Hi, next project: a small ROS robot car on mecanum wheels, for university robotics labs. They want something students can programme to drive in any direction, and that a research group can put its own kit on. We plan on 1,500 a year. It has to carry 3 kg on top on a level floor, do at least 1 m/s with that load, and run 4 hours on a charge. Electrics are 12 V, rated at 28 W. Lab floors have mats and cable ramps, so all four wheels must stay down when one of them stands 20 mm higher than the rest, and I want 20 mm of air under the chassis. Empty it should weigh under 3.5 kg. It lives in a locker bay 320 mm long, 250 wide and 240 high, whichever way the camera is tilted.

The labs have settled on these, so they're fixed. Computer: card size, 85 x 56 mm, four M2.5 holes on 58 x 49. Laser scanner: 53 mm high, 0.17 kg, four M2.5 feet, 56 and 40 mm apart in rows 70 mm apart, scanning 44 mm above its feet. Depth camera: 160 mm wide, 0.3 kg, one M6 thread underneath, tilts 30 degrees each way on its own foot. Microphone ring: 78 mm across, four M2.5 holes, 39 and 42 mm apart in rows 64.5 mm apart. The scanner must see all round over a load up to 70 mm tall.

A student should be able to swap the battery without taking the car apart, and to cut the motors while the computer keeps running. Indoors and dry only. We have our own machine and sheet-metal shop, and regular suppliers for castings, extrusions, pressings, plastic and rubber mouldings, printed parts, springs and assembled circuit boards.

The designer's answer:

I start with the loads. If the empty car comes out near 3.2 kg, it weighs 6.2 kg laden, or 61 N: 15.2 N on each wheel. In a hard start one axle can go light, so I size wheels and brackets for 30 N each.

Mecanum wheels steer by the balance of forces on all four. A wheel in the air means the car drifts off its line, so the 20 mm of unevenness shapes the chassis more than the payload does.

**Two decks, and what goes where**

On a single deck, scanner (about 98 mm), computer (56), controller (56) and camera foot (36) take 246 mm of length in a row. The computer's USB plugs and their bends then fill one flank, and the 3 kg has no place. I use two decks. Motors and battery hang under the lower one, the computer stands on it, and the upper deck carries controller, scanner and camera, with a flank on each side for the load. Beside the controller, its plugs and leads take up part of the right flank, and the stop button takes the tail end of the left one. The decks are 49 mm apart. The computer with its sockets takes 29.6 mm of that, and the leads run above, below and beside it.

Both decks are 5052 sheet, 2.28 mm thick. Half the payload, 15 N, in the middle of a 40 mm strip between two posts 144 mm apart sags 15 × 144³ / (48 × 70,000 × 39.5) = 0.34 mm. Sheet of 1.5 mm would sag 1.2 mm.

The scanner needs height. On one tier of 18 mm posts and a 2.28 mm plate it would scan 64 mm above the deck, too low for a 70 mm load. So the microphone ring goes on the 18 mm posts, and a second tier of 15 mm posts carries the scanner's plate. The scan plane is then 81 mm above the deck and the car is 212 mm high.

**Keeping four wheels down**

Four sprung arms would work, with springs of about 1.4 N/mm. But the payload sinks them 5 mm, the car nods when it brakes and tips the scan plane, and each wheel needs its own guided arm. A rocking front axle needs one pivot. I part the lower deck with a 1.5 mm seam: the front piece carries the front wheels and rocks about a lengthwise axis, and the rear piece is the frame. All four deck posts stand on the rear piece, so the upper deck reaches forward over the axle without touching it.

With a track of 186 mm, 7 degrees each way lifts one wheel 186 × sin 7° = 22.7 mm. Two 4 mm dowels in 9 mm pockets, 20.5 mm off the axis, end the travel there.

The pivot's worst load is a table leg. I take 230 N, nearly four times the laden weight, on one front wheel: 230 × 93 mm = 21.4 N m. In an 8 mm shoulder screw that is 21,400 / 50.3 = 425 MPa, well inside grade 12.9. A 6 mm one would see about 1,010 MPa, close to yield. The screw is clamped in a block under the front plate and turns in two flanged composite bushes in a block under the rear deck. Both blocks are milled from 6061, and two 3 mm dowels square each to its plate.

**Drives**

At 290 rpm a 75 mm wheel runs 1.14 m/s. A 60 mm wheel would give 0.91 and miss the target. I buy 37 mm gearmotors, 30:1, rated at 0.1 N m, with encoders, and lay them tail to tail between the wheels. Over the wheel screws the car is 226 mm wide.

Rated torque gives 4 × 0.1 / 0.0375 = 10.7 N of push. Sideways driving is the hard case because the rollers turn on plain bearings. With a friction of 0.3 on a 1.5 mm radius inside a 6.8 mm roller, the drag is 0.066 × 61 × √2 = 5.7 N. The other half is left for rubber losses and acceleration.

Stalled, the four push 47 N, or 7.6 m/s². With the centre of gravity midway between the axles and some 130 mm up, the front pair lifts at 9.81 × 85 / 130 = 6.4 m/s². Once it is light only two wheels drive, with 3.8 m/s², so it comes down again. This holds only while the load's middle lies about midway between the axles.

The free tail lets the 3 kg stand 100 mm behind the middle, and a start then lifts the nose at 3.2 m/s². I take the same 100 mm towards the nose, which is worse, because the camera already puts the empty car's centre of gravity some 10 mm ahead. Laden, it lies (3 × 100 + 3.2 × 10) / 6.2 = 54 mm ahead, 31 mm from the front axle, and braking lifts the tail at 9.81 × 31 / 130 = 2.3 m/s². Sideways, the frame leans about a line from the outer rear wheel's foot to the pivot above the front axle. The centre of gravity is 17 mm inside that line and 81 mm above it, which allows 9.81 × 17 / 81 = 2.1 m/s², and 1.5 on the worst diagonal. If the load's middle is 10 mm off the centre line, the centre of gravity moves 3 × 10 / 6.2 = 5 mm to that side, and the diagonal allows only 1.5 × 12 / 17 = 1.1 m/s². So the controller limits starts and braking to 1 m/s² in every direction, curves included, whatever a student's programme asks for. The car is less brisk for it and takes a second to reach 1 m/s.

The gearbox has its shaft 7 mm off centre. I mount it shaft lowest, which lifts the motor: the bracket's lower edge is 23 mm above the floor. A centred shaft would leave 16 mm. The brackets are 1.9 mm mild steel. At 6,000 a year they are stamped, with drawn collars so that the thin sheet holds an M3 thread.

**Forty rollers a car**

Each wheel has ten rollers at 45 degrees between two plates with bent tabs. At 60,000 rollers a year, ball bearings or separate bushes would mean 120,000 small parts to press in. I mould a PA6 core that is itself the bearing. It turns on a 3 mm stainless sleeve, and an M2 screw clamps the sleeve between the tabs, so tightening the screw can't pinch the roller. With the floor under the roller's middle, the bore's straight land, 6 mm long, sees 30 / (3 × 6) = 1.7 MPa. Near the roller's end the core tips and the pressure is higher, so its wear has to be tested. Natural rubber is moulded round the core to a barrel that follows the wheel's round outline.

The wheel plates are stamped from 1.52 mm 5052 in two hands, 6,000 of each. They clamp on a moulded acetal spacer, whose keys line up the tabs, and screw to a turned aluminium coupling with two set screws on the motor shaft. Tabs, screws and nuts stay 1.5 mm above a level floor.

At 1,500 a year the decks, the scanner and camera plates and the battery tray are laser-cut, since a laser needs no tool. The deck posts are turned brass.

**Power and leads**

The pack has four cells, 14.8 V and 5.1 Ah, 75 Wh. Three would hold 56 Wh and fall below 12 V; four still give 12 V when run down to 3 V each. On a full charge they give 16.8 V, so the controller cuts the motors' pulses to 12 / 16.8 = 71% and holds them to 12 V. A regulator on its board does the same for the outlet for added kit, which gives 1 A. The pack is 112 mm wide and hangs under the rear deck in a bent tray on two M3 screws, driven from below. Its lead rises through both decks to the controller board. Four stalled motors at 3 A, the outlet and everything else come to 12 + 1 + 1.7 = 14.7 A, so the fuse is 15 A. The controller stands on a driver board on the same four posts, and pin headers join the two. One slide switch turns the car on. In series with it, a latching stop button on the upper deck cuts the motors when pressed and is turned to release; the controller then waits for a new command before it drives. A second slide switch would do the same, but nobody could hit it while the car moves. The button's body reaches down through the deck, and its two wires rise through a slot to the underside of the controller.

Six-wire ribbons run from the driver board to the motors. The front pair hangs slack across the pivot. The cable holes with edging, 20 mm across, keep 18.4 mm clear, which passes a USB-A plug, so leads are threaded ready-made.

**Building it**

Wheels are built first: plates and spacer onto the coupling, then the rollers. Each goes on its motor and bracket, checking the hand. The pivot is bolted together on the bench and screwed under both plates, then battery, drives and computer go in. The upper deck is fitted out separately and comes down on four screws. To change the pack, a student undoes two screws and one plug, and draws the lead down through both decks.

**Check against the brief**

- Payload 3 kg: not shown yet. It has to be shared by the two flanks, with its middle no more than 100 mm ahead of or behind the middle of the car and 10 mm to either side of it, and room left for the controller's leads and the stop button; the labs have still to be asked whether they can keep to that. All on the tail, a full start would lift the nose, and a label won't hold it down; the controller's limit of 1 m/s² should, but the worst case allows only 1.1, on an estimated height of the centre of gravity. That height must be measured on the laden car, and the limit lowered if it comes out greater.
- 1 m/s laden: 1.14 m/s at 12 V and rated torque, which the four cells give until they are down to 3 V each. Three would give about 1.03 at their 11.1 V, and under 1 as they run down. To be tested. On a 45 degree diagonal two wheels must turn √2 times as fast, so the car makes only 1.14 / √2 = 0.81 m/s. If the labs want 1 m/s there too, it needs motors of 360 rpm at rated torque.
- 4 h: 14.8 × 5.1 = 75 Wh at a mean 14 W last 5.4 h, or 4.3 h when the pack has aged to four fifths of its capacity. Three cells would last 4.0 h, with no margin. To be tested; kit on the outlet shortens the time. At the full 28 W the pack would last 2.7 h, so the labs must confirm how hard they drive.
- 12 V, 28 W: four motors at 0.36 A take 17 W and the electronics 10 W, so 27 W. To be tested.
- One wheel 20 mm high: met, 22.7 mm. At the stop the roller screws clear the floor by under half a millimetre, so grit will mark them. Squash and wear of the treads come off that gap, which has to be measured under load; if the screws touch, the rollers need thicker treads.
- 20 mm under the chassis: met, 23 mm.
- Under 3.5 kg: 3.2 kg by estimate; to be weighed.
- Locker 320 × 250 × 240: met. It is 260 mm long, 275 with the camera fully forward, 226 wide and 212 high.
- Scan over a 70 mm load: met, 81 mm.
- Fixed kit: met, each item on its own holes or thread.
- Battery swap: nothing but the tray comes off, but the new pack's lead has to be threaded up through both decks and out from under the driver board. To be tested with students.
- Motor cut-off with the computer running: met. The stop button's head is 29 mm across, big enough to hit while the car moves, as long as the load leaves it free. It works through transistors, so it is no rated emergency stop, and how far the car rolls on has to be tested.

Two weak spots remain. The same 230 N knock twists a motor bracket with 230 × 32 = 7.4 N m, about 140 MPa in shear, which is around yield for mild steel. I expect the bracket to bend before the pivot does. It comes off the deck with four screws, but before release it needs 3 mm sheet and longer motor screws, which brings the stress down to about 57 MPa, and I want it tested.

The knock also bends the 6 mm motor shaft at its boss with 230 × 26 = 6.0 N m, about 280 MPa. The supplier has to state the yield strength of its steel; if that is lower, we need a stronger shaft.

design.py (build123d, millimetres) builds the pieces and their assembly, and ends with product, the parts list, where each made piece names the folder of its shop programs. Its other words: bodies: what moves as one, the first standing still; joins: how the copies of a body hold; joints: a tree, each at 0 in the pose drawn; stops: copies that meet at the end of a range; couples: gears, screws, belts and cables; rolls: how it runs on the floor; cables: drawn only; order: each copy with the way it comes from, and how far; show: about six seconds of the product at work; along: threaded on before the wire is fixed; carries: the load of its use; yearly: how many are made in a year; spec: the ratings, loads, sizes and flows of such a product; drives: what moves each axis; tools: tool points with their payload. Part 1 of 3:

FILE: design.py
"""Two-deck ROS robot car on four mecanum wheels, with a rocking front axle. The nose points to -x; its left side is -y."""
import math

from build123d import *


UP, DOWN = (Align.CENTER, Align.CENTER, Align.MIN), (Align.CENTER, Align.CENTER, Align.MAX)
CUT = Mode.SUBTRACT
SIDES = (-1, 1)  # left, right
PITCH = {2.5: 0.45, 3: 0.5, 4: 0.7, 5: 0.8, 6: 1, 16: 1}  # metric threads, coarse up to M6
CLEAR = {2.5: 2.8, 3: 3.4, 4: 4.5, 6: 6.6}  # clearance holes
EDGE = 0.3  # broken edges and lead-ins

# Chassis
AXLE_X, TRACK, WHEEL_R = 85, 186, 37.5
SHEET = 2.28  # decks and carrier plates
LOWER_TOP, POST_L, POST_D = 71, 49, 6
LOWER_UNDER, UPPER_UNDER = LOWER_TOP - SHEET, LOWER_TOP + POST_L
UPPER_TOP = UPPER_UNDER + SHEET
POST_THREAD, POST_DRILL = 7.5, 10.5  # depths at each end
POSTS = [(x, s * y) for x, y in ((-34, 82), (110, 66)) for s in SIDES]

# Deck outline, right half, from nose to tail
NOSE, CHEEK = (-136.5, 44), (-110, 75)
WAIST = ((-90, 73.4), (-70, 73.3))  # middle and end of each arc
NOTCH = ((-59, 78), (-50.5, 89.5))
SHOULDER, FLANK = (-36, 89.5), (50, 76)
HIP = ((88, 73.2), (115.5, 75))
TAIL, TAIL_HOLLOW = (123, 59), (116.5, 0)
CORNER_R = 1
SEAM_FRONT, SEAM_REAR = -42, -40.5

# Cable slots (x, y, length, width, angle) and accessory holes (x, y, diameter)
SLOT_FRONT, SLOT_MIDDLE, SLOT_REAR, SLOT_Y, SLOT_CROSS = 15, 52, 90.5, 30, 61
SHORT_SLOT, LONG_SLOT = (23, 9), (34, 9)
UPPER_SLOTS = [(x, s * SLOT_Y, *size, angle) for x, size, angle in ((SLOT_FRONT, SHORT_SLOT, 90), (SLOT_MIDDLE, LONG_SLOT, 0), (SLOT_REAR, SHORT_SLOT, 90)) for s in SIDES]
UPPER_SLOTS += [(SLOT_CROSS, 0, *LONG_SLOT, 90), (-110.5, 0, 25, 7, 0)]
AXLE_SLOT, CABLE_HOLE = (22, 10), 20
MAST_HOLE = (-43.5, 0, CABLE_HOLE)
CAMERA_HOLE = (-62, 52, CABLE_HOLE)  # open from above, for the camera's and the lidar's USB leads
BUTTON_HOLE = (79, -60, 16.2)  # the motors' stop button
UPPER_PAIRS = [(-111, 53, 6.5), (-120, 54.5, 3), (-117, 32, 4.5), (-76.5, 27, 3), (-57.5, 20, 3), (-50.5, 33, 4), (-38, 19, 3), (-33, 28, 2.5), (-36.5, 13, 2.5),
               (-16.5, 20, 3), (-8.5, 19.5, 3), (29, 18.5, 3), (94, 61, 6), (113, 47, 5), (101.5, 14, 4.5), (111.5, 12, 3)]
UPPER_HOLES = [(x, y, 3.4) for x in (-131, -82) for y in (-7, 3, 13)] + [(x, y, 2.8) for x in (50, 99) for y in (-19, 39)]
UPPER_HOLES += [(-70, 0, 3), (-58.5, 0, 3), (-5.5, -69, 3), (19, -69, 6), (70.5, 46, 2.8), (78, 33, 2.8), (106, 45, 2.8), (113.5, 33, 2.8), MAST_HOLE, CAMERA_HOLE, BUTTON_HOLE]
FRONT_PAIRS = [(-131, 27.5, 2.5), (-121, 23.5, 2.5), (-117, 20.5, 2.5), (-132.5, 5.5, 2.5), (-121, 5.5, 2.5), (-85, 15.5, 3), (-75.5, 20, 3), (-62, 18.5, 3), (-70.5, 13.5, 2.5)]
FRONT_HOLES = [(-132.5, 0, 2.5), (-124, 0, 2.5), (-105, 0, 3), (-64.5, 0, 3)]
SIDE_HOLE, MIDDLE_HOLE, FAR_HOLE = (17.5, 64.5, CABLE_HOLE), (19.5, 0, CABLE_HOLE), (-23, 63, CABLE_HOLE)
REAR_PAIRS = [SIDE_HOLE, (55.5, 41, 13), (58.5, 28.5, 7), (11.5, 35, 2.8), (7.5, 42.5, 2.8), (13.5, 44.5, 2.8), (28, 31, 2.8), (39, 25, 2.8), (62, 65, 3), (0, 19, 2.8)]
REAR_HOLES = [MIDDLE_HOLE, (-2, 0, 3.4), FAR_HOLE]
# The front left ribbon lies in a bare slot with tumbled edges; the decks' other cable ways have a grommet or edging
# An edged hole is 18.4 clear: a USB-A plug (15.7 over its corners) and a motor plug (17.6) go through it
GROMMET_D, GROMMET_BORE, GROMMET_FLANGE, EDGING_WALL, EDGING_LIP, EDGING_CUT = 25, 15, 2, 0.8, 2, 4

# Axle pivot: a shoulder screw, clamped in the front block, rocks in two plain bushes in the rear one
PIVOT_DROP, BLOCK_W, BLOCK_R = 9, 56, 5
PIVOT_Z = LOWER_UNDER - PIVOT_DROP
BOLT_D, BOLT_L, BOLT_RELIEF = 8, 40, 2  # ISO 7379: the shoulder, ground to h8, and its relief under the head
BOLT_M, BOLT_B, BOLT_NECK, BOLT_NECKW = 6, 11, 4.58, 2.6  # thread and neck; its nut is tightened to 3 N m
BOLT_HEAD, BOLT_K, BOLT_HEX, BOLT_SOCKET = 13, 5.5, 4, 3.3
BEARING_D, BEARING_L, BEARING_FLANGE, BEARING_LIP, BEARING_PLAY, BEARING_PRESS = 10, 9.5, 15, 1, 0.03, 0.02  # flanged composite bush, in an H7 bore
BEARING_CHAMFER = BEARING_LIP  # at both mouths of that bore: it clears the bend under the bush's flange
FRONT_BLOCK_L, BOLT_SEAT, BOLT_HOLE, PIVOT_END_PLAY = 15, 12, 6.1, 0.1  # the shoulder stands on the floor of its H7 seat; the play is at each flange
REAR_BLOCK_L = BOLT_L - BOLT_SEAT - 2 * (BEARING_LIP + PIVOT_END_PLAY)
FRONT_BLOCK_X, REAR_BLOCK_X = SEAM_FRONT - FRONT_BLOCK_L, SEAM_FRONT + PIVOT_END_PLAY + BEARING_LIP
DOWEL_PRESS = 0.02  # how much smaller a dowel's seat is; each dowel is pressed down to its seat's flat floor
DOWEL_TAPER = (0.16, 0.6)  # at each end, across and along
STOP_Y, STOP_D, STOP_L, STOP_SEAT, POCKET_D, POCKET_DEPTH = 20.5, 4, 14, 8, 9, 6.5
ROCK = 7  # degrees each way, until the dowels meet their pockets' walls
BLOCK_THREAD, BLOCK_DRILL = 9.5, 13
FRONT_BLOCK_SCREW, REAR_BLOCK_SCREW = (-50.5, 15), (-28.5, 19)
# Two dowels square each block to its plate: with the bushes' play the axle yaws 0.3 degrees at most, 0.5 at the ends of the seam
DOWEL_D, DOWEL_L, DOWEL_SEAT, DOWEL_HOLE = 3, 8, 6, 3.07
FRONT_BLOCK_DOWEL, REAR_BLOCK_DOWEL = (-50.5, 24), (-21, 24)

# Gearmotor: JGB37 face, 37 mm, six M3 on a 31 mm circle; 12 mm boss and 6 mm D-shaft 7 mm off the middle, between two of the holes
MOTOR_FACE_Y, OFFSET, GEARBOX_D, GEARBOX_L, FACE_PCD = 61, 7, 37, 22, 31
BOSS_D, BOSS_L, SHAFT_D, SHAFT_FLAT, SHAFT_L, FLAT_L = 12, 6, 6, 5.5, 21, 13
CAN_D, CAN_END, BELL_END, ROTOR_SHAFT = 33, -41, -45, 2.3
WHEEL_RATED, WHEEL_PEAK, WHEEL_RPM = 0.1, 0.44, 365  # N m rated and stalled; unloaded it gives 1.43 m/s
PCB = 1.6
ENCODER_PINS = 10.5  # from the motor's axis to its socket's pins
MODULE, PINION_TEETH, OUTPUT_TEETH = 0.5, 10, 36
GEARS = [((-8.41, 9.41), 25, 10), ((-2, 15.37), 25, 12), ((6, 11.25), 24, 15)]  # place, teeth of wheel and pinion: 30 to 1 in all
GEAR_Z, GEAR_STEP, GEAR_W = -19.5, 3.5, 3
FACE_HOLES = [(FACE_PCD / 2 * math.cos(math.radians(a)), OFFSET + FACE_PCD / 2 * math.sin(math.radians(a))) for a in range(0, 360, 60)]
GEARBOX_SEAMS, SEAM_W = (-3, -19), 0.3  # where the front and rear plates meet the sleeve

# Motor bracket
BRACKET_T, BRACKET_W, BRACKET_BEND, BRACKET_REACH, BOSS_SLOT = 1.9, 43, 1.9, 44, 12.3  # the slot takes the boss below or above the gearbox's middle
BRACKET_TOP = LOWER_UNDER - WHEEL_R
BRACKET_DX, BRACKET_YS, SPARE_YS, BRACKET_CORNER = 15, (24, 48), (36, 60), 3
COLLAR_H = 1.3  # drawn round each tapped hole

# Wheel
WHEEL_W, ROLLERS, ROLLER_ANGLE, ROLLER_PITCH_R = 34, 10, 45, 30.7  # tabs, screws and nuts stay 1.5 above a level floor, and 0.45 with the axle at its stop
TREAD_L, TREAD_END_R, TREAD_EDGE = 31.2, 5, 0.4
TREAD_R = WHEEL_R - ROLLER_PITCH_R
CORE_D, CORE_L, CORE_BORE, CORE_LAND = 7, 32.9, 3.2, 6  # the moulded core is the roller's plain bearing, and its ends are the thrust faces
CORE_COLLAR = (8.6, 2)  # round its middle; the tread is moulded on and keyed by it
END_PLAY = 0.25  # at each end of a roller
SLEEVE_D, SLEEVE_BORE = 3, 2.2  # the roller runs on it; screw and nut clamp both tabs against its ends, at 0.2 N m
SLEEVE_L = CORE_L + 2 * END_PLAY
PLATE_T, PLATE_BEND, PLATE_BORE, PLATE_HOLE = 1.52, 1.52, 15, 3.2
NOTCH_D, LIP_PLAY = 3, 0.1  # the spacer's keys lie in a notch of each plate's bore, so that tabs and screw holes pair up
TAB_S = SLEEVE_L / 2  # from a roller's middle to its tab
TAB_R, TAB_HOLE, BLADE_R = 2.8, 2.2, 2
SLIT_X, SLIT_Y, SLIT_W = 24.5, 4.8, 1.6
BEND_Z = WHEEL_W / 2 - PLATE_T - PLATE_BEND  # centre of a tab's bend
BEND_Y = (TAB_S - PLATE_BEND) / math.sin(math.radians(ROLLER_ANGLE)) - BEND_Z
TAB_L = (BEND_Z - BEND_Y) * math.sin(math.radians(ROLLER_ANGLE))  # from the bend to the pin
HUB_R, HUB_SCREWS = 11, 3
SPACER_D, SPACER_BORE, SPACER_LIP, SPACER_WEB, SPACER_POCKET, SPACER_ARC, DRAFT = 30, 12.8, 1.2, 2, 3.8, 66, 0.6
SPACER_L = WHEEL_W - 2 * PLATE_T
COUPLING_D, COUPLING_L, SPIGOT_D, SPIGOT_L, SET_ANGLES = 28, 7.5, 12.8, 7, (60, 180)
WHEEL_Z = TRACK / 2 - MOTOR_FACE_Y  # from the gearbox's face to the wheel's middle
# name, x, side, hand, angle of the first roller and screw
WHEELS = [("front left", -AXLE_X, -1, 1, 113), ("front right", -AXLE_X, 1, -1, 82), ("rear left", AXLE_X, -1, -1, 20), ("rear right", AXLE_X, 1, 1, 90)]

# Battery and its tray
BATTERY_X, BATTERY, BATTERY_R = 26.5, (67, 112, 27), 11  # four 26650 cells and their protection board
PAD, PAD_CORNER, PAD_Y, PAD_FITTED = (52, 14, 6), 2, 22, 4.2
BATTERY_Z = LOWER_UNDER - PAD_FITTED - BATTERY[2]
BATTERY_LEAD = BATTERY_Z + BATTERY[2] / 2
TRAY_T, TRAY_BEND, TRAY_W, TRAY_ARM, TRAY_LIP, TRAY_PLAY, TRAY_END = 1.21, 1.21, 18, 20, 9, 0.5, 70
TRAY_SCREW, TRAY_CORNER, TRAY_CRADLE = (40, 64), 3, BATTERY_R + TRAY_PLAY  # the strap passes behind the lead's grommet
CLINCH_HOLE = 4.2  # the tray's nuts stay in the deck, so that the pack is changed from below

# Computer and controller: Raspberry Pi outline, 85 x 56 with four M2.5 on 58 x 49
CARD_W, CARD_L, CARD_R, CARD_DX, CARD_NEAR, CARD_SPAN, CARD_HOLE = 56, 85, 3, 24.5, 3.5, 58, 2.7
STANDOFF_L, STANDOFF_AF, STANDOFF_DEPTH, STUD_L = 12, 5, 5, 6
COMPUTER_AT = (28.5, -13, LOWER_TOP + STANDOFF_L)
COMPUTER_HOLES = [(s * CARD_DX, -CARD_L / 2 + CARD_NEAR + k * CARD_SPAN) for s in SIDES for k in (0, 1)]
USB_MOUTH = CARD_L / 2 + 2.5
USB_PORTS = [(x, z) for x in (1, 19) for z in (5.9, 14.4)]
POWER_PORT = (CARD_W / 2 + 1.2, -31.3, 3.2)
FEED_GRIP, FEED_EXIT = (12, 18, 6.4), (7, 12)  # the power lead's angled USB-C plug, and where the lead leaves it
HEADER_Y, HEADER_H, HEADER_PIN = -10, 2.5, 0.64
CONTROLLER_X, STACK_GAP = 47, 13  # the controller stands that far over the driver board, on the same four posts
DRIVER_Z = UPPER_TOP + STANDOFF_L
CONTROLLER_AT = (CONTROLLER_X, 0, DRIVER_Z + PCB + STACK_GAP)
CONTROLLER_HOLES = [(x, -y) for x, y in COMPUTER_HOLES]
DRIVER_L = 66  # it ends with the controller at the far edge
DRIVER_Y = (CARD_L - DRIVER_L) / 2
# Three double-row headers of 2.54 pitch join the two boards: motor rail, encoders, bridge inputs; x and pins a row
STACK_Y, STACKS = -19.5, [(-14.5, 5), (-0.5, 5), (12.25, 4)]
PIN_SOCKET_H, STACK_PIN = 8.5, 8
# Places of the boards' sockets and controls
XH_POLES, XH_PITCH, XH_W, XH_H, XH_FRONT, XH_BACK, XH_EXIT = 6, 2.5, 17.4, 6.1, 9.2, 2.3, 11  # JST XH, side entry
XH_X = CARD_W / 2 - XH_FRONT
MOTOR_SOCKETS = [(XH_X, -6), (-XH_X, 26), (-XH_X, 7), (XH_X, 22)]  # on the driver board, in the order of the wheels
CAN_SOCKET, CAN_POLES = (18, XH_FRONT - CARD_L / 2), 3  # under the controller's near corner
UPRIGHT_X, RECEIVER_YS, RECEIVER_POLES, DEBUG_Y, DEBUG_POLES = 25.3, (27.5, 11), 6, -32, 4  # along the rear edge: gamepad and remote-control receivers, programmer
TERMINAL_AT, KNOB_AT, DISPLAY_AT = (-8, -36), (-20.5, -5), (19, -14.5)
RADIO_AT, RADIO, RADIO_CAN, MODULE_T, MODULE_RIM, MODULE_PINS = (-24.8, 18), (30, 19), (20, 16, 2.2), 1.2, 2.5, 6  # plug-in Bluetooth module; its rim is the board beyond the pins
SWITCH_AT = (4.5, -40)  # main switch; its lever stands out over the board's edge
BUTTON_SOCKET = (4, -30)  # the stop button's, under the controller and over a cable slot
BUTTON_THREAD, BUTTON_THREAD_L, BUTTON_RIM, BUTTON_RIM_H, BUTTON_HEAD, BUTTON_H = 16, 12, 20, 3, 29, 22
BUTTON_BODY, BUTTON_LEG, BUTTON_LEG_Y, BUTTON_NUT, BUTTON_NUT_H = 23, 4, 3, 19, 3
BATTERY_SOCKET, POWER_SOCKET, SERIAL_SOCKET = (-9, 29.5), (4.5, 34), (15.2, CARD_L / 2 + 0.5)
PH_PITCH, PH_H, PH_EXIT, PH_ROW = 2, 6, 8, 0.55  # JST PH, top entry; its pins stand that far off its middle
VH_PITCH, XT_PITCH, TERMINAL_PITCH, HEADER_PITCH = 3.96, 5, 5.08, 2.54
VH_LEGS, XT_LEGS, TERMINAL_LEGS, SWITCH_LEGS = (VH_PITCH, 1.7), (XT_PITCH, 1.9), (TERMINAL_PITCH, 1.5), (8.2, 1.5)  # distance and holes
LEG_L, LEG_PLAY = 3, 0.3

# Lidar stack; the lidar's feet have the RPLIDAR A1 pattern, 56 and 40 apart in rows 70 apart
LIDAR_X, LIDAR_FEET = -37.5, [(x, s * y) for x, y in ((-28, 28), (42, 20)) for s in SIDES]
MAST = [(x, s * y) for x, y in ((-29, 19.5), (35.5, 21)) for s in SIDES]
MAST_LOWER, MAST_UPPER = 18, 15
MIC_Z = UPPER_TOP + MAST_LOWER
LIDAR_PLATE_Z = MIC_Z + PCB + MAST_UPPER
LIDAR_Z = LIDAR_PLATE_Z + SHEET
MIC_X, MIC_D, MIC_SOCKET = 3, 78, (-5, -5)
MIC_HUB_D, MIC_HUB_H, MIC_HUB_RIM, MIC_HUB_DISH = 36, 3.4, 2.5, 1  # the round cover over its voice processor
MICS, MIC_R, MIC_FIRST, BOOT_D, BOOT_H, LAMP_R = 6, 33.5, 11, 8.5, 3.2, 28  # capsules in rubber boots round the rim, and two lamps between each pair
EAR, PLATE_WAIST, PLATE_FRONT, PLATE_REAR = 4, 18.5, -23, 30
LEAD_AT, LEAD_WINDOW, LIDAR_SOCKET_Y = (2.5, 6), (22, 10), 22
ADAPTER_SCREWS, ADAPTER_DROP, ADAPTER_AT, ADAPTER, ADAPTER_USB = [(3, -5.5), (19, -5.5)], 8, (8, 2), (32, 22), (18, 13.5)
ADAPTER_Z = LIDAR_PLATE_Z - ADAPTER_DROP - PCB
FOOT_D, FOOT_THREAD, BASE_Z, BASE_TOP, BASE_R, TAIL_R = 5.5, 7, 23.5, 29.5, 36, 15
BASE_FLANK = ((-31.5, 31), (5, 36), (50, 22))  # start, middle and end of the arc
HEAD_R, HEAD_Z, CAP_Z, HEAD_TOP, HEAD_HEADING = 35, 30.3, 33.8, 53, 225
CAP_WALL, CAP_SCREW_R, CAP_SCREWS, SCAN_Z = 1.5, 27.5, (0, 135, 225), 44
LASER_ANGLE, EYE_ANGLE, CAP_RING = -42, 26, 30
BELT_D, BELT_Z, BELT_R, PULLEY_X, PULLEY_R = 1.5, 32, 34.7, 47, 9
RACE_BORE, RACE_D, RACE_W = 30, 37, 4  # 6706

# Depth camera; its foot takes one M6 from below
TILT_AT, TILT = (-125.5, 0, 137.5), 30
CAMERA_PITCH = 3  # it looks a little upward
CAMERA_W, CAMERA_H, CAMERA_FRONT, CAMERA_DEPTH, CAMERA_Z, CAMERA_WALL = 160, 30, -11, 40, 20.5, 1.8
LENS_YS, LENS_D, GRILLE = (32.5, -15.5, -40), 13, (37, 4)
CAMERA_LEAD = (CAMERA_FRONT + CAMERA_DEPTH + 5, 45, CAMERA_Z)
FACE_W, FACE_H, FACE_T, FACE_EDGE, FACE_RIM = 58, 14.4, 3.5, 0.8, 1.5  # the foot's front; the body's forward tilt ends on its upper edge
FOOT_W, FOOT_H, FOOT_FRONT, FOOT_DEPTH = 53, 12.6, -9, 35.5
LUG_D, LUG_W, KNUCKLE_W, HINGE_PIN = 8, 20, 6, 4
CAMERA_PLATE_X, CAMERA_PLATE, CAMERA_PLATE_SCREW = -113, (30, 74), (-106, 32.5)
FOOT_Z = UPPER_TOP + SHEET - TILT_AT[2]


def pairs(spots):
    """Each spot and its mirror image across the centre line."""
    return [(x, s * y, *rest) for x, y, *rest in spots for s in SIDES]


def moved(spots, by):
    return [(x + by[0], y + by[1]) for x, y in spots]


def turned(point, degrees):
    a = math.radians(degrees)
    return point[0] * math.cos(a) - point[1] * math.sin(a), point[0] * math.sin(a) + point[1] * math.cos(a)


def bracket_holes(axle, ys):
    return pairs([(axle + s * BRACKET_DX, y) for s in SIDES for y in ys])


def sized(spots, d):
    return [(x, y, d) for x, y in spots]


def cut_plate(outline, holes, slots=()):
    """A flat piece of deck sheet with its round holes and slots."""
    with BuildPart() as plate:
        with BuildSketch():
            add(outline)
            for d in sorted({h[2] for h in holes}):
                with Locations([(x, y) for x, y, size in holes if size == d]):
                    Circle(d / 2, mode=CUT)
            for x, y, length, width, angle in slots:
                with Locations((x, y)):
                    SlotOverall(length, width, rotation=angle, mode=CUT)
        extrude(amount=SHEET)
    return plate.part


def blind_hole(d, depth, core=None, core_depth=None):
    """What a drill leaves below z = 0: a chamfered mouth, the hole or thread, the tap drill's run and its point."""
    core, core_depth = core or d, core_depth or depth
    steps = [(d / 2, -depth), (core / 2, -depth)] if core < d else []
    with BuildPart(mode=Mode.PRIVATE) as hole:
        with BuildSketch(Plane.XZ):
            Polygon((0, 0), (0, -core_depth - 0.3 * core), (core / 2, -core_depth), *steps[::-1], (d / 2, -EDGE), (d / 2 + EDGE, 0), align=None)
        revolve(axis=Axis.Z)
    return hole.part


def dowel_seat(d, depth):
    """A flat-bottomed press seat below z = 0, with a lead-in."""
    r = (d - DOWEL_PRESS) / 2
    with BuildPart(mode=Mode.PRIVATE) as seat:
        with BuildSketch(Plane.XZ):
            Polygon((0, 0), (0, -depth), (r, -depth), (r, -EDGE), (r + EDGE, 0), align=None)
        revolve(axis=Axis.Z)
    return seat.part


def tube(outer, bore, z0, z1, at=(0, 0)):
    with BuildPart(mode=Mode.PRIVATE) as ring:
        with BuildSketch(Plane.XY.offset(z0)):
            with Locations(at):
                Circle(outer / 2)
                Circle(bore / 2, mode=CUT)
        extrude(amount=z1 - z0)
    return ring.part


# ---------------------------------------------------------------- decks

def deck_outline(start=NOSE[0], end=TAIL[0]):
    """The outline that both decks share, between two cross cuts."""
    with BuildSketch(mode=Mode.PRIVATE) as deck:
        with BuildLine():
            Polyline((NOSE[0], 0), NOSE, CHEEK)
            ThreePointArc(CHEEK, *WAIST)
            ThreePointArc(WAIST[1], *NOTCH)
            Polyline(NOTCH[1], SHOULDER, FLANK)
            ThreePointArc(FLANK, *HIP)
            Line(HIP[1], TAIL)
            mirror(about=Plane.XZ)
            ThreePointArc(TAIL, TAIL_HOLLOW, (TAIL[0], -TAIL[1]))
        make_face()
        with Locations(((start + end) / 2, 0)):
            Rectangle(end - start, 2 * TRACK, mode=Mode.INTERSECT)
        corners = {NOSE[0], CHEEK[0], NOTCH[1][0], HIP[1][0], TAIL[0], start, end}
        fillet([v for v in deck.vertices() if round(v.X, 1) in corners and abs(v.Y) > 1], CORNER_R)
    return deck.sketch


def make_upper_deck():
    fixings = sized(POSTS + pairs([CAMERA_PLATE_SCREW]), CLEAR[3]) + sized(moved(MAST, (LIDAR_X, 0)) + moved(CONTROLLER_HOLES, CONTROLLER_AT), CLEAR[2.5])
    return cut_plate(deck_outline(), fixings + pairs(UPPER_PAIRS) + UPPER_HOLES, UPPER_SLOTS)


def make_rear_deck():
    fixings = sized(POSTS + bracket_holes(AXLE_X, BRACKET_YS + SPARE_YS), CLEAR[3]) + sized(pairs([TRAY_SCREW]), CLINCH_HOLE)
    fixings += sized(pairs([REAR_BLOCK_SCREW]), CLEAR[4]) + sized(pairs([REAR_BLOCK_DOWEL]), DOWEL_HOLE) + sized(moved(COMPUTER_HOLES, COMPUTER_AT), CLEAR[2.5])
    return cut_plate(deck_outline(start=SEAM_REAR), fixings + pairs(REAR_PAIRS) + REAR_HOLES, [(AXLE_X, 0, *SHORT_SLOT, 90)])


def make_axle_plate():
    fixings = sized(bracket_holes(-AXLE_X, BRACKET_YS + SPARE_YS), CLEAR[3]) + sized(pairs([FRONT_BLOCK_SCREW]), CLEAR[4]) + sized(pairs([FRONT_BLOCK_DOWEL]), DOWEL_HOLE)
    return cut_plate(deck_outline(end=SEAM_FRONT), fixings + pairs(FRONT_PAIRS) + FRONT_HOLES, [(-AXLE_X, 0, *AXLE_SLOT, 90)])


def make_deck_post():
    with BuildPart() as post:
        Cylinder(POST_D / 2, POST_L, align=UP)
        chamfer(post.edges().filter_by(GeomType.CIRCLE), EDGE)
        with Locations(Pos(0, 0, POST_L), Rot(180, 0, 0)):
            add(blind_hole(3, POST_THREAD, 3 - PITCH[3], POST_DRILL), mode=CUT)
    return post.part


def make_lidar_plate():
    (front_x, front_y), (rear_x, rear_y) = LIDAR_FEET[1], LIDAR_FEET[3]
    inner_front, inner_rear = (front_x - EAR - 1, MAST[1][1] - EAR), (rear_x + EAR, rear_y - EAR)
    outer_front, outer_rear = (front_x + EAR, front_y + EAR), (MAST[3][0] - EAR, MAST[3][1] + EAR)
    with BuildSketch() as outline:
        with BuildLine():
            Polyline(inner_front, (inner_front[0], outer_front[1]), outer_front)
            ThreePointArc(outer_front, (EAR, PLATE_WAIST), outer_rear)
            Polyline(outer_rear, (inner_rear[0], outer_rear[1]), inner_rear)
            mirror(about=Plane.XZ)
            ThreePointArc(inner_front, (PLATE_FRONT, 0), (inner_front[0], -inner_front[1]))
            ThreePointArc(inner_rear, (PLATE_REAR, 0), (inner_rear[0], -inner_rear[1]))
        make_face()
        fillet(outline.vertices(), 2.5)
    return cut_plate(outline.sketch, sized(LIDAR_FEET + MAST + ADAPTER_SCREWS, CLEAR[2.5]), [(*LEAD_AT, *LEAD_WINDOW, 0)])


def make_camera_plate():
    with BuildSketch() as outline:
        RectangleRounded(*CAMERA_PLATE, 3)
    return cut_plate(outline.sketch, sized(moved(pairs([CAMERA_PLATE_SCREW]), (-CAMERA_PLATE_X, 0)), CLEAR[3]) + [(0, 0, CLEAR[6])])


def make_battery_tray():
    """A strap that cradles the pack, and an arm with a lip before and behind it; z = 0 is the pack's underside"""
    leg, lip, top, strap_x = BATTERY[1] / 2 + TRAY_PLAY, BATTERY[0] / 2 + TRAY_PLAY, LOWER_UNDER - BATTERY_Z, TRAY_SCREW[0] - BATTERY_X
    strap = [(-TRAY_END, top), (-leg, top), (-leg, 0), (leg, 0), (leg, top), (TRAY_END, top)]
    arm = [(-lip, TRAY_LIP), (-lip, 0), (lip, 0), (lip, TRAY_LIP)]
    knee = TRAY_BEND + TRAY_T
    with BuildPart() as tray:
        for plane, line, radii, width in ((Plane.YZ.offset(strap_x), strap, (knee, TRAY_CRADLE, TRAY_CRADLE, knee), TRAY_W), (Plane.XZ, arm, TRAY_BEND, TRAY_ARM)):
            with BuildSketch(plane):
                with BuildLine():
                    FilletPolyline(line, radius=radii)
                    offset(amount=TRAY_T, side=Side.RIGHT)
                make_face()
            extrude(amount=width / 2, both=True)
        fillet(tray.edges().filter_by(Axis.Z).filter_by(lambda e: abs(e.center().Y) > TRAY_END - 0.1), TRAY_CORNER)
        fillet(tray.edges().filter_by(Axis.X).filter_by(lambda e: abs(e.center().Z - TRAY_LIP) < 0.01), TRAY_CORNER)
        with Locations(pairs([(strap_x, TRAY_SCREW[1])])):
            Hole(CLEAR[3] / 2)
    return tray.part


def make_battery_pad():
    with BuildPart() as pad:
        with BuildSketch():
            RectangleRounded(*PAD[:2], PAD_CORNER)
        extrude(amount=PAD[2])
    return pad.part


# ---------------------------------------------------------------- axle pivot: z along its axis, y up

def pivot_block(start, length, bore, screw, dowel, mouth=EDGE):
    """It begins at x = start of the chassis, where screw and dowel have their places."""
    with BuildPart() as block:
        with BuildSketch() as section:
            Rectangle(BLOCK_W, 2 * PIVOT_DROP)
            fillet(section.vertices().group_by(Axis.Y)[0], BLOCK_R)
            Circle(bore / 2, mode=CUT)
        extrude(amount=length)
        chamfer(block.edges().filter_by(lambda e: e.is_closed), mouth)
        for at, hole in ((screw, blind_hole(4, BLOCK_THREAD, 4 - PITCH[4], BLOCK_DRILL)), (dowel, dowel_seat(DOWEL_D, DOWEL_SEAT))):
            with Locations([Location((y, PIVOT_DROP, x - start), (-90, 0, 0)) for x, y in pairs([at])]):
                add(hole, mode=CUT)
    return block.part


def make_front_block():
    with BuildPart() as block:
        add(pivot_block(FRONT_BLOCK_X, FRONT_BLOCK_L, BOLT_HOLE, FRONT_BLOCK_SCREW, FRONT_BLOCK_DOWEL))
        with Locations((0, 0, FRONT_BLOCK_L)):
            CounterSinkHole(BOLT_D / 2, BOLT_D / 2 + EDGE, BOLT_SEAT, 90)
        with Locations([(s * STOP_Y, 0, FRONT_BLOCK_L) for s in SIDES]):
            add(dowel_seat(STOP_D, STOP_SEAT), mode=CUT)
    return block.part


def make_rear_block():
    with BuildPart() as block:
        add(pivot_block(REAR_BLOCK_X, REAR_BLOCK_L, BEARING_D, REAR_BLOCK_SCREW, REAR_BLOCK_DOWEL, BEARING_CHAMFER))
        with Locations([Location((s * STOP_Y, 0, 0), (180, 0, 0)) for s in SIDES]):
            CounterSinkHole(POCKET_D / 2, POCKET_D / 2 + EDGE, POCKET_DEPTH, 90)
    return block.part


def make_pivot_bush():
    """Its flange stands on z = 0; it is drawn with its oversize"""
    with BuildPart() as bush:
        add(tube(BEARING_D + BEARING_PRESS, BOLT_D + BEARING_PLAY, BEARING_LIP - BEARING_L, 0))
        add(tube(BEARING_FLANGE, BOLT_D + BEARING_PLAY, 0, BEARING_LIP))
        rims = bush.edges().filter_by(GeomType.CIRCLE).group_by(Axis.Z)
        chamfer([rims[0].sort_by(SortBy.RADIUS)[-1], rims[-1].sort_by(SortBy.RADIUS)[0]], EDGE)
    return bush.part


def make_pivot_bolt():
    """z = 0 is the shoulder's end"""
    with BuildPart() as screw:
        with Locations((0, 0, BOLT_L + BOLT_K)):
            Cylinder(BOLT_HEAD / 2, BOLT_K, align=DOWN)
        chamfer(screw.edges().group_by(Axis.Z)[-1], 0.04 * BOLT_HEAD)
        add(hex_socket(BOLT_HEX, BOLT_L + BOLT_K, BOLT_SOCKET), mode=CUT)
        with Locations((0, 0, BOLT_L)):
            Cylinder(0.47 * BOLT_D, BOLT_RELIEF, align=DOWN)
        Cylinder(BOLT_D / 2, BOLT_L - BOLT_RELIEF, align=UP)
        chamfer(screw.edges().group_by(Axis.Z)[0], 0.03 * BOLT_D)
        Cylinder(BOLT_NECK / 2, BOLT_NECKW, align=DOWN)
        with Locations((0, 0, -BOLT_NECKW)):
            Cylinder(BOLT_M / 2, BOLT_B - BOLT_NECKW, align=DOWN)
        chamfer(screw.edges().group_by(Axis.Z)[0], 0.6 * PITCH[BOLT_M])
    return screw.part


def dowel(d, length):
    with BuildPart() as pin:  # ISO 8734
        Cylinder(d / 2, length, align=UP)
        for end in pin.faces().filter_by(Axis.Z).sort_by(Axis.Z):
            chamfer(end.edge(), DOWEL_TAPER[0], DOWEL_TAPER[1], reference=end)
    return pin.part


def make_stop_dowel():
    return dowel(STOP_D, STOP_L)


def make_block_dowel():
    return dowel(DOWEL_D, DOWEL_L)


# ---------------------------------------------------------------- wheel drive: z along the shaft from the gearbox's face, y up

def make_motor_bracket():
    heel = BRACKET_TOP - BRACKET_T - BRACKET_BEND
    with BuildPart() as bracket:
        with BuildSketch():
            with Locations((0, OFFSET)):
                Circle(BRACKET_W / 2)
                Rectangle(BRACKET_W, heel - OFFSET, align=(Align.CENTER, Align.MIN))
                SlotCenterToCenter(2 * OFFSET, BOSS_SLOT, rotation=90, mode=CUT)
            with Locations(FACE_HOLES):
                Circle(CLEAR[3] / 2, mode=CUT)
        extrude(amount=BRACKET_T)
        with BuildSketch(Plane.YZ):
            with BuildLine():
                FilletPolyline((heel - 1, BRACKET_T / 2), (BRACKET_TOP - BRACKET_T / 2, BRACKET_T / 2), (BRACKET_TOP - BRACKET_T / 2, -BRACKET_REACH), radius=BRACKET_BEND + BRACKET_T / 2)
            trace(line_width=BRACKET_T)
        extrude(amount=BRACKET_W / 2, both=True)
        fillet(bracket.edges().filter_by(Axis.Y).group_by(Axis.Z)[0], BRACKET_CORNER)
        with Locations([Location((s * BRACKET_DX, BRACKET_TOP, y - MOTOR_FACE_Y), (-90, 0, 0)) for s in SIDES for y in BRACKET_YS]):
            Cylinder((3 + BRACKET_T) / 2, BRACKET_T + COLLAR_H, align=DOWN)
            Hole(1.5, BRACKET_T + COLLAR_H)  # M3
    return bracket.part


def make_gearbox():
    with BuildPart() as box:
        with Locations((0, OFFSET)):
            Cylinder(GEARBOX_D / 2, GEARBOX_L, align=DOWN)
        chamfer(box.edges().filter_by(GeomType.CIRCLE), 0.5)
        for z in GEARBOX_SEAMS:
            add(tube(GEARBOX_D + 1, GEARBOX_D - 2 * SEAM_W, z - SEAM_W, z, (0, OFFSET)), mode=CUT)
        with Locations((0, OFFSET, GEAR_Z - 0.5)):  # gear room
            Cylinder(GEARBOX_D / 2 - 1.2, 4 * GEAR_STEP + 1.5, align=UP, mode=CUT)
        Cylinder(BOSS_D / 2, BOSS_L, align=UP)
        Cylinder(4, 2 * BOSS_L, mode=CUT)
        with Locations((0, OFFSET, -GEARBOX_L)):
            Cylinder(3.5, 2, align=UP, mode=CUT)
        with Locations(FACE_HOLES):
            Cylinder(1.5, 4, align=DOWN, mode=CUT)
        for k, (at, _, _) in enumerate(GEARS):  # shouldered gear pins
            with Locations((*at, GEAR_Z - 0.5)):
                Cylinder(1, 4 * GEAR_STEP + 1.5, align=UP)
                Cylinder(1.6, 0.4 + k * GEAR_STEP, align=UP)
            with Locations((*at, GEAR_Z + 4 * GEAR_STEP + 1)):
                Cylinder(1.6, 1.4 + (2 - k) * GEAR_STEP, align=DOWN)
    return box.part


def cluster_gear(k):
    """A wheel and its pinion, drawn at their pitch circles"""
    (at, wheel, pinion), z = GEARS[k], GEAR_Z + k * GEAR_STEP
    with BuildPart() as gear:
        add(tube(wheel * MODULE - 0.1, 2.05, z, z + GEAR_W, at))
        add(tube(pinion * MODULE - 0.1, 2.05, z, z + GEAR_STEP + GEAR_W, at))
    return gear.part


def make_first_gear():
    return cluster_gear(0)


def make_second_gear():
    return cluster_gear(1)


def make_third_gear():
    return cluster_gear(2)


def make_output_shaft():
    z = GEAR_Z + 3 * GEAR_STEP
    with BuildPart() as shaft:
        with Locations((0, 0, z)):
            Cylinder(SHAFT_D / 2, SHAFT_L - z, align=UP)
        chamfer(shaft.edges().group_by(Axis.Z)[-1], EDGE)
        with Locations((0, 0, z)):  # last wheel
            Cylinder(OUTPUT_TEETH * MODULE / 2 - 0.05, GEAR_W + 1.4, align=UP)
        with Locations((SHAFT_FLAT - SHAFT_D / 2, 0, SHAFT_L)):
            Box(1, SHAFT_D, FLAT_L, align=(Align.MIN, Align.CENTER, Align.MAX), mode=CUT)
    return shaft.part


def make_output_bush():
    return tube(8, SHAFT_D + 0.04, GEAR_Z + 4 * GEAR_STEP + 1, BOSS_L)


def make_motor_can():
    with BuildPart() as can:
        add(tube(CAN_D, CAN_D - 2, CAN_END, -GEARBOX_L, (0, OFFSET)))
        add(tube(CAN_D, ROTOR_SHAFT + 0.04, -GEARBOX_L - 1, -GEARBOX_L, (0, OFFSET)))
        add(tube(7, ROTOR_SHAFT + 0.04, -GEARBOX_L - 1, -GEARBOX_L + 2, (0, OFFSET)))  # front bush
        fillet(can.edges().filter_by(GeomType.CIRCLE).group_by(SortBy.RADIUS)[-1].sort_by(Axis.Z)[-1], 0.9)
    return can.part


def make_motor_magnet():
    with BuildPart() as magnet:  # about the motor's axis
        with BuildSketch(Plane.XZ):
            with Locations((CAN_D / 2 - 1, -31)):
                Rectangle(3.3, 12, align=(Align.MAX, Align.CENTER))
        revolve(axis=Axis.Z, revolution_arc=130)
    return magnet.part


def make_end_bell():
    with BuildPart() as bell:
        add(tube(CAN_D, ROTOR_SHAFT + 0.04, BELL_END, CAN_END, (0, OFFSET)))
        with Locations([(s * 6.8, OFFSET, CAN_END) for s in SIDES]):  # brushes
            Box(8, 3, 2.8, align=UP)
    return bell.part


def make_motor_rotor():
    with BuildPart() as rotor:
        with BuildSketch(Plane.XY.offset(-36)):
            with Locations((0, OFFSET)):
                Circle(11.8)
                with PolarLocations(9, 3):
                    SlotOverall(10, 3, mode=CUT)
        extrude(amount=10)
        for d, z0, z1 in ((ROTOR_SHAFT, BELL_END - PCB - 4, GEAR_Z), (5.5, CAN_END + 0.1, -36), (4, -26, -GEARBOX_L - 1.1), (PINION_TEETH * MODULE - 0.1, GEAR_Z, GEAR_Z + GEAR_W)):
            with Locations((0, OFFSET, z0)):  # shaft, commutator, thrust collar, pinion
                Cylinder(d / 2, z1 - z0, align=UP)
    return rotor.part


def make_encoder_disc():
    return tube(14, ROTOR_SHAFT, BELL_END - PCB - 4, BELL_END - PCB - 1, (0, OFFSET))


def make_encoder_board():
    """z = 0 is its parts' side, with the socket toward +y."""
    with BuildPart() as board:
        with BuildSketch():
            Circle(CAN_D / 2)
            RectangleRounded(XH_W + 1, ENCODER_PINS + XH_FRONT, 1, align=(Align.CENTER, Align.MIN))
            Circle(2.5, mode=CUT)
        extrude(amount=-PCB)
        with PolarLocations(8.6, 2, 225, 180):  # Hall sensors
            Box(1.6, 4, 4.5, align=UP)
    return board.part


def make_coupling():
    """z = 0 is the face that the wheel lies on"""
    with BuildPart() as coupling:
        Cylinder(COUPLING_D / 2, COUPLING_L, align=DOWN)
        Cylinder(SPIGOT_D / 2, SPIGOT_L, align=UP)
        Hole(SHAFT_D / 2)
        chamfer(coupling.edges().filter_by(GeomType.CIRCLE).filter_by(lambda e: abs(e.center().Z) > 1 or e.radius > HUB_R), EDGE)
        with PolarLocations(HUB_R, HUB_SCREWS):
            Hole(1.5)  # M3
        for angle in SET_ANGLES:
            with BuildSketch(Plane.YZ.rotated((0, 0, angle))):
                with Locations((0, -COUPLING_L / 2)):
                    Circle(2)  # M4
            extrude(amount=COUPLING_D, mode=CUT)
    return coupling.part


# ---------------------------------------------------------------- wheel: z outward from its middle, the first roller on +x

def blade_corners():
    """One blade's flat, from the root of the slit behind it to the root of its own."""
    step, back, rim = 360 / ROLLERS, SLIT_X - SLIT_W / 2, ROLLER_PITCH_R + TAB_R
    reach = (rim - back * math.cos(math.radians(step))) / math.sin(math.radians(step))
    return [turned((back, SLIT_Y), -step), turned((back, reach), -step), (rim, BEND_Y), (back + SLIT_W, BEND_Y), (back + SLIT_W, SLIT_Y)]


def tab_sweep():
    """How far the eye's rim runs round, until it meets the tab's sloping edge."""
    run = ROLLER_PITCH_R - SLIT_X - SLIT_W / 2
    return 180 + math.degrees(math.atan2(TAB_L, run) - math.acos(TAB_R / math.hypot(run, TAB_L)))


def tab_outline():
    """A tab beyond its bend, with the pin's hole at y = TAB_L."""
    inner, outer = (SLIT_X + SLIT_W / 2, 0), (ROLLER_PITCH_R + TAB_R, 0)
    with BuildSketch(mode=Mode.PRIVATE) as tab:
        with BuildLine():
            eye = CenterArc((ROLLER_PITCH_R, TAB_L), TAB_R, 0, tab_sweep())
            Polyline(eye @ 1, inner, outer, eye @ 0)
        make_face()
        with Locations((ROLLER_PITCH_R, TAB_L)):
            Circle(TAB_HOLE / 2, mode=CUT)
    return tab.sketch


def plate_disc():
    """The wheel plate's flat middle, up to the tabs' bends."""
    root, heel, rim, inner, slit = blade_corners()
    with BuildLine(mode=Mode.PRIVATE) as blade:
        FilletPolyline(root, heel, rim, radius=BLADE_R)
        Polyline(rim, inner, slit)
        ThreePointArc(slit, (SLIT_X, SLIT_Y - SLIT_W / 2), (SLIT_X - SLIT_W / 2, SLIT_Y))
    with BuildSketch(mode=Mode.PRIVATE) as disc:
        make_face([edge.rotate(Axis.Z, k * 360 / ROLLERS) for k in range(ROLLERS) for edge in blade.edges()])
        Circle(PLATE_BORE / 2, mode=CUT)
        with Locations((-PLATE_BORE / 2, 0)):
            Circle(NOTCH_D / 2, mode=CUT)
        with PolarLocations(HUB_R, HUB_SCREWS):
            Circle(PLATE_HOLE / 2, mode=CUT)
    return disc.sketch


def make_wheel_plate_a():
    hinge = Axis((0, BEND_Y, BEND_Z), (-1, 0, 0))
    root = Plane(origin=(0, BEND_Y, BEND_Z + PLATE_BEND))
    with BuildPart() as tab:
        with BuildSketch(Plane(root.origin, x_dir=(1, 0, 0), z_dir=(0, -1, 0))):
            with Locations((SLIT_X + SLIT_W / 2, 0)):
                Rectangle(ROLLER_PITCH_R + TAB_R - SLIT_X - SLIT_W / 2, PLATE_T, align=Align.MIN)
        revolve(axis=hinge, revolution_arc=ROLLER_ANGLE)
        extrude((root * tab_outline()).rotate(hinge, ROLLER_ANGLE), PLATE_T, dir=(0, 1, 1))
    with BuildPart() as plate:
        extrude(Pos(0, 0, WHEEL_W / 2) * plate_disc(), PLATE_T, dir=(0, 0, -1))
        with PolarLocations(0, ROLLERS):
            add(tab.part)
    return plate.part


def make_wheel_plate_b():
    with BuildPart() as plate:
        add(make_wheel_plate_a())
        mirror(about=Plane.XZ, mode=Mode.REPLACE)
    return plate.part


def make_wheel_spacer():
    half, slope = SPACER_L / 2, math.tan(math.radians(DRAFT))
    top, lip_r = half + SPACER_LIP, PLATE_BORE / 2 - LIP_PLAY
    with BuildPart() as spacer:
        with BuildSketch(Plane.XZ):
            Polygon((SPACER_BORE / 2, 0), (SPACER_D / 2, 0), (SPACER_D / 2 - half * slope, half), (lip_r, half), (lip_r - SPACER_LIP * slope, top), (SPACER_BORE / 2 + top * slope, top), align=None)
        revolve(axis=Axis.Z)
        with PolarLocations(HUB_R, HUB_SCREWS):
            Cone(CLEAR[3] / 2, CLEAR[3] / 2 + half * slope, half, align=UP, mode=CUT)
        for k in range(HUB_SCREWS):  # cored pockets
            with BuildSketch(Plane.XY.offset(half)):
                SlotArc(Edge.make_circle(HUB_R, start_angle=-SPACER_ARC / 2, end_angle=SPACER_ARC / 2).rotate(Axis.Z, (k + 0.5) * 360 / HUB_SCREWS), SPACER_POCKET)
            extrude(amount=half - SPACER_WEB / 2, dir=(0, 0, -1), taper=DRAFT, mode=CUT)
        with BuildSketch(Plane.XY.offset(half)):  # key
            with Locations((-PLATE_BORE / 2, 0)):
                Circle(NOTCH_D / 2 - LIP_PLAY)
            Circle(lip_r - EDGE, mode=CUT)
        extrude(amount=SPACER_LIP)
        fillet(spacer.edges().filter_by_position(Axis.Z, SPACER_WEB / 2 - 0.01, SPACER_WEB / 2 + 0.01).filter_by(GeomType.LINE, reverse=True), 0.8)
        mirror(about=Plane.XY)
    return spacer.part


def core_body():
    """The roller core without its bore; it is drafted from its middle"""
    half, (collar_d, collar_w) = CORE_L / 2, CORE_COLLAR
    root = CORE_D / 2 + (half - collar_w / 2) * math.tan(math.radians(DRAFT))
    with BuildPart(mode=Mode.PRIVATE) as body:
        with BuildSketch(Plane.XZ):
            Polygon((0, 0), (collar_d / 2, 0), (collar_d / 2, collar_w / 2), (root, collar_w / 2), (CORE_D / 2, half), (0, half), align=None)
            mirror(about=Plane.XZ)
        revolve(axis=Axis.Z)
    return body.part


def make_roller_tread():
    """A barrel whose flank follows the wheel's round outline."""
    half = TREAD_L / 2
    with BuildPart() as tread:
        with BuildSketch(Plane.XZ) as section:
            with BuildLine():
                ThreePointArc((TREAD_END_R, -half), (TREAD_R, 0), (TREAD_END_R, half))
                Polyline((TREAD_END_R, half), (0, half), (0, -half), (TREAD_END_R, -half))
            make_face()
            fillet(section.vertices().group_by(Axis.X)[-1], TREAD_EDGE)
        revolve(axis=Axis.Z)
        add(core_body(), mode=CUT)
    return tread.part


def core_bore(z):
    """The bore's radius that far from the roller's middle: straight along the land, then drafted."""
    return CORE_BORE / 2 + (z - CORE_LAND / 2) * math.tan(math.radians(DRAFT))


def make_roller_core():
    half = CORE_L / 2
    with BuildPart() as core:
        add(core_body())
        with BuildSketch(Plane.XZ):
            Polygon((0, 0), (CORE_BORE / 2, 0), (CORE_BORE / 2, CORE_LAND / 2), (core_bore(half - EDGE), half - EDGE), (core_bore(half) + EDGE, half), (0, half), align=None)
            mirror(about=Plane.XZ)
        revolve(axis=Axis.Z, mode=CUT)
    return core.part


def make_roller_sleeve():
    return tube(SLEEVE_D, SLEEVE_BORE, -SLEEVE_L / 2, SLEEVE_L / 2)

# ---------------------------------------------------------------- lidar: z = 0 under its feet, on the head's axis

def make_lidar_base():
    with BuildPart() as base:
        with BuildSketch(Plane.XY.offset(BASE_Z)) as outline:
            with BuildLine():
                corner, _, haunch = BASE_FLANK
                ThreePointArc(*BASE_FLANK)
                mirror(about=Plane.XZ)
                ThreePointArc(corner, (-BASE_R, 0), (corner[0], -corner[1]))
                ThreePointArc(haunch, (PULLEY_X + TAIL_R, 0), (haunch[0], -haunch[1]))
            make_face()
            fillet(outline.vertices(), 4)
        extrude(amount=BASE_TOP - BASE_Z)
        chamfer(base.edges().group_by(Axis.Z)[-1], 0.6)
        with Locations(LIDAR_FEET):
            Cylinder(FOOT_D / 2, BASE_Z, align=UP)
            Cylinder(1.25, FOOT_THREAD, align=UP, mode=CUT)
        with Locations((0, 0, BASE_TOP)):  # bearing seat
            CounterBoreHole(RACE_D / 2 - 1, RACE_D / 2, RACE_W)
        add(tube(59, 51, BASE_TOP - 3.5, BASE_TOP), mode=CUT)  # way of the toothed ring
        with Locations((PULLEY_X, 0, BASE_TOP)):
            Hole(3)
        with Locations([(x, y, BASE_TOP) for x, y in LIDAR_FEET + pairs([(PULLEY_X + 4, 12)])]):
            Hole(1.5, 1.5)
    return base.part


def ph_socket(poles):
    """A JST PH top-entry socket, standing on z = 0."""
    with BuildPart(mode=Mode.PRIVATE) as socket:
        Box((poles + 1) * PH_PITCH + 1.9, 4.5, PH_H, align=UP)
        with Locations((0, 0, PH_H)):
            Box((poles + 1) * PH_PITCH - 0.2, 3.2, 4.5, align=DOWN, mode=CUT)
    return socket.part


def make_lidar_board():
    with BuildPart() as board:
        with BuildSketch(Plane.XY.offset(BASE_Z)):
            with Locations((4, 0)):
                RectangleRounded(48, 58, 3)
        extrude(amount=-PCB)
        with Locations(Location((LEAD_AT[0], LIDAR_SOCKET_Y, BASE_Z - PCB), (180, 0, 0))):
            add(ph_socket(7))
    return board.part


def make_lidar_feed_coil():
    return tube(20, 15, BASE_Z, HEAD_Z + 1)


def make_lidar_head_coil():
    return tube(24, 21, BASE_TOP - RACE_W, HEAD_Z + 1)


def make_lidar_bearing_outer():
    return tube(RACE_D, 33.7, BASE_TOP - RACE_W, BASE_TOP)


def make_lidar_bearing_inner():
    return tube(33.3, RACE_BORE, BASE_TOP - RACE_W, BASE_TOP)


def make_lidar_motor():
    with BuildPart() as motor:
        add(tube(28, 2.04, BASE_Z - 13, BASE_Z))
        fillet(motor.edges().group_by(Axis.Z)[0].sort_by(SortBy.RADIUS)[-1], 1)
    return motor.part


def make_lidar_pulley():
    with BuildPart() as pulley:
        with Locations((0, 0, HEAD_Z)):
            Cylinder(PULLEY_R + 1, 4, align=UP)
        with Locations((0, 0, BELT_Z)):
            Torus(PULLEY_R, BELT_D / 2, mode=CUT)
        add(tube(2 * PULLEY_R + 3, 2 * PULLEY_R, BELT_Z - BELT_D / 2, BELT_Z + BELT_D / 2), mode=CUT)
        with Locations((0, 0, HEAD_Z + 4)):
            with PolarLocations(5, 5):
                Hole(2.2)
            Cylinder(1, 22, align=DOWN)  # the motor's shaft
    return pulley.part


def make_lidar_belt():
    lean = math.degrees(math.asin((BELT_R - PULLEY_R) / PULLEY_X))
    big, small = turned((0, BELT_R), -lean), moved([turned((0, PULLEY_R), -lean)], (PULLEY_X, 0))[0]
    with BuildPart() as belt:
        with BuildLine() as middle:
            run = Line(big, small)
            ThreePointArc(small, (PULLEY_X + PULLEY_R, 0), (small[0], -small[1]))
            Line((small[0], -small[1]), (big[0], -big[1]))
            ThreePointArc((big[0], -big[1]), (-BELT_R, 0), big)
        with BuildSketch(Plane(origin=run @ 0, z_dir=run % 0)):
            Circle(BELT_D / 2 - 0.01)
        sweep(path=middle.wire())
    return belt.part


def make_lidar_turntable():
    with BuildPart() as table:
        add(tube(2 * HEAD_R, 24, HEAD_Z, CAP_Z))
        with Locations((0, 0, BELT_Z)):
            Torus(BELT_R, BELT_D / 2, mode=CUT)
        add(tube(2 * HEAD_R + 1, 2 * BELT_R, BELT_Z - BELT_D / 2, BELT_Z + BELT_D / 2), mode=CUT)
        add(tube(RACE_BORE + 2, 24, BASE_TOP, HEAD_Z))  # hub
        add(tube(RACE_BORE, 24, BASE_TOP - RACE_W, BASE_TOP))
        with Locations((0, 0, HEAD_Z)):  # teeth for the angle
            with PolarLocations(27.5, 15):
                Box(1.2, 5.5, 3.5, align=DOWN)
    return table.part


def make_lidar_head_board():
    with BuildPart() as board:
        with Locations((0, 0, CAP_Z)):
            Cylinder(CAP_SCREW_R - 3.5, PCB, align=UP)
            with Locations((-12, 0)):
                Box(10, 10, PCB + 1.4, align=UP)
    return board.part


def sight_line(angle, inward):
    """A plane that looks forward out of the cap's window at that angle, inward of the wall."""
    x, y = turned((HEAD_R, 0), angle)
    return Plane(origin=(x - inward, y, SCAN_Z), x_dir=(0, 1, 0), z_dir=(1, 0, 0))


def make_lidar_optics():
    with BuildPart() as optics:  # frame with the laser and the line camera's lens
        with Locations((6, -2, CAP_Z + PCB)):
            Box(8, 50, 14, align=UP)
        for angle, d, inward, length in ((LASER_ANGLE, 7, 8, 12), (EYE_ANGLE, 11, 8, 17)):
            with BuildSketch(sight_line(angle, inward)):
                Circle(d / 2)
            extrude(amount=-length)
            with BuildSketch(sight_line(angle, inward)):
                Circle(d / 2 - 1.2)
            extrude(amount=-1.5, mode=CUT)
    return optics.part


def make_lidar_cap():
    screws = [(*turned((CAP_SCREW_R, 0), a), CAP_Z) for a in CAP_SCREWS]
    with BuildPart() as cap:
        with Locations((0, 0, CAP_Z)):
            Cone(HEAD_R, HEAD_R - 0.4, HEAD_TOP - CAP_Z, align=UP)
        fillet(cap.edges().group_by(Axis.Z)[-1], 1.2)
        add(tube(CAP_RING, CAP_RING - 2, HEAD_TOP - EDGE, HEAD_TOP), mode=CUT)
        with Locations((0, 0, CAP_Z)):
            Cylinder(HEAD_R - 0.4 - CAP_WALL, HEAD_TOP - CAP_Z - CAP_WALL, align=UP, mode=CUT)
        with Locations(screws):
            Cylinder(3.2, HEAD_TOP - CAP_Z - CAP_WALL, align=UP)
            with Locations((0, 0, HEAD_TOP - CAP_Z)):
                CounterBoreHole(1, 2.4, 6)
        with BuildSketch(Plane.YZ.rotated((0, 0, LASER_ANGLE)).offset(HEAD_R - 4)):
            with Locations((0, SCAN_Z)):
                SlotOverall(11, 10)
        extrude(amount=5, mode=CUT)
        with BuildSketch(Plane.YZ.rotated((0, 0, EYE_ANGLE)).offset(HEAD_R - 4)):
            with Locations((0, SCAN_Z)):
                RectangleRounded(18, 11, 3.5)
        extrude(amount=5, mode=CUT)
    return cap.part


def make_lidar_cap_screw():
    return pan_screw(2, HEAD_TOP - 6 - CAP_Z)


def make_lidar_adapter():
    with BuildPart() as board:
        with BuildSketch():
            with Locations(ADAPTER_AT):
                RectangleRounded(*ADAPTER, 2)
            with Locations(ADAPTER_SCREWS):
                Circle(CARD_HOLE / 2, mode=CUT)
        extrude(amount=PCB)
        with Locations((*LEAD_AT, PCB)):
            add(ph_socket(7))
        with Locations((*ADAPTER_USB, PCB)):
            add(make_serial_socket())
    return board.part


def make_microphone_board():
    with BuildPart() as board:
        with BuildSketch():
            with Locations((MIC_X, 0)):
                Circle(MIC_D / 2)
            with Locations(MAST):
                Circle(EAR)
                Circle(CARD_HOLE / 2, mode=CUT)
        extrude(amount=PCB)
        with Locations(Location((*MIC_SOCKET, 0), (180, 0, 0))):
            add(ph_socket(4))
    return board.part


def make_microphone_cover():
    with BuildPart() as cover:
        Cone(MIC_HUB_D / 2, MIC_HUB_D / 2 - EDGE, MIC_HUB_H, align=UP)
        with Locations((0, 0, MIC_HUB_H)):
            Cylinder(MIC_HUB_D / 2 - MIC_HUB_RIM, MIC_HUB_DISH, align=DOWN, mode=CUT)
        fillet(cover.edges().group_by(Axis.Z)[-1], 0.6)
        Cylinder(MIC_HUB_D / 2 - MIC_HUB_RIM, MIC_HUB_H - 2 * MIC_HUB_DISH, align=UP, mode=CUT)
    return cover.part


def make_microphone_capsule():
    with BuildPart() as boot:
        Cylinder(BOOT_D / 2, BOOT_H, align=UP)
        fillet(boot.edges().group_by(Axis.Z)[-1], 1)
        with Locations((0, 0, BOOT_H)):  # sound port
            Hole(1, 1)
    return boot.part


def make_microphone_lamp():
    with BuildPart() as lamp:
        Box(2.8, 3.5, 1.2, align=UP)
        with Locations((0, 0, 1.2)):
            Hole(1.1, 0.3)
    return lamp.part


# ---------------------------------------------------------------- depth camera, about its tilt axis

def camera_plane(depth):
    """Across the body, that far behind its front; x runs along the body."""
    return Plane(origin=(CAMERA_FRONT + depth, 0, CAMERA_Z), x_dir=(0, 1, 0), z_dir=(1, 0, 0))


def make_camera_shell():
    with BuildPart() as shell:
        with BuildSketch(camera_plane(0)):
            SlotOverall(CAMERA_W, CAMERA_H)
        extrude(amount=CAMERA_DEPTH)
        fillet(shell.edges().group_by(Axis.X)[0] + shell.edges().group_by(Axis.X)[-1], 1.2)
        with BuildSketch(camera_plane(0)):
            SlotOverall(CAMERA_W - 2 * CAMERA_WALL, CAMERA_H - 2 * CAMERA_WALL)
        extrude(amount=CAMERA_DEPTH - CAMERA_WALL, mode=CUT)
        with Locations([(CAMERA_FRONT + CAMERA_DEPTH / 2, s * CAMERA_W / 2, CAMERA_Z) for s in SIDES]):
            Box(GRILLE[0], 2, GRILLE[1], mode=CUT)
        with BuildSketch(camera_plane(CAMERA_DEPTH)):  # cable sleeve
            with Locations((CAMERA_LEAD[1], 0)):
                Circle(3.2)
        extrude(amount=CAMERA_LEAD[0] - CAMERA_FRONT - CAMERA_DEPTH)
        with BuildSketch(Plane.XZ):  # hinge lug
            Circle(LUG_D / 2)
            Rectangle(LUG_D, CAMERA_Z - CAMERA_H / 2 + 1, align=(Align.CENTER, Align.MIN))
            Circle(HINGE_PIN / 2, mode=CUT)
        extrude(amount=LUG_W / 2, both=True)
    return shell.part
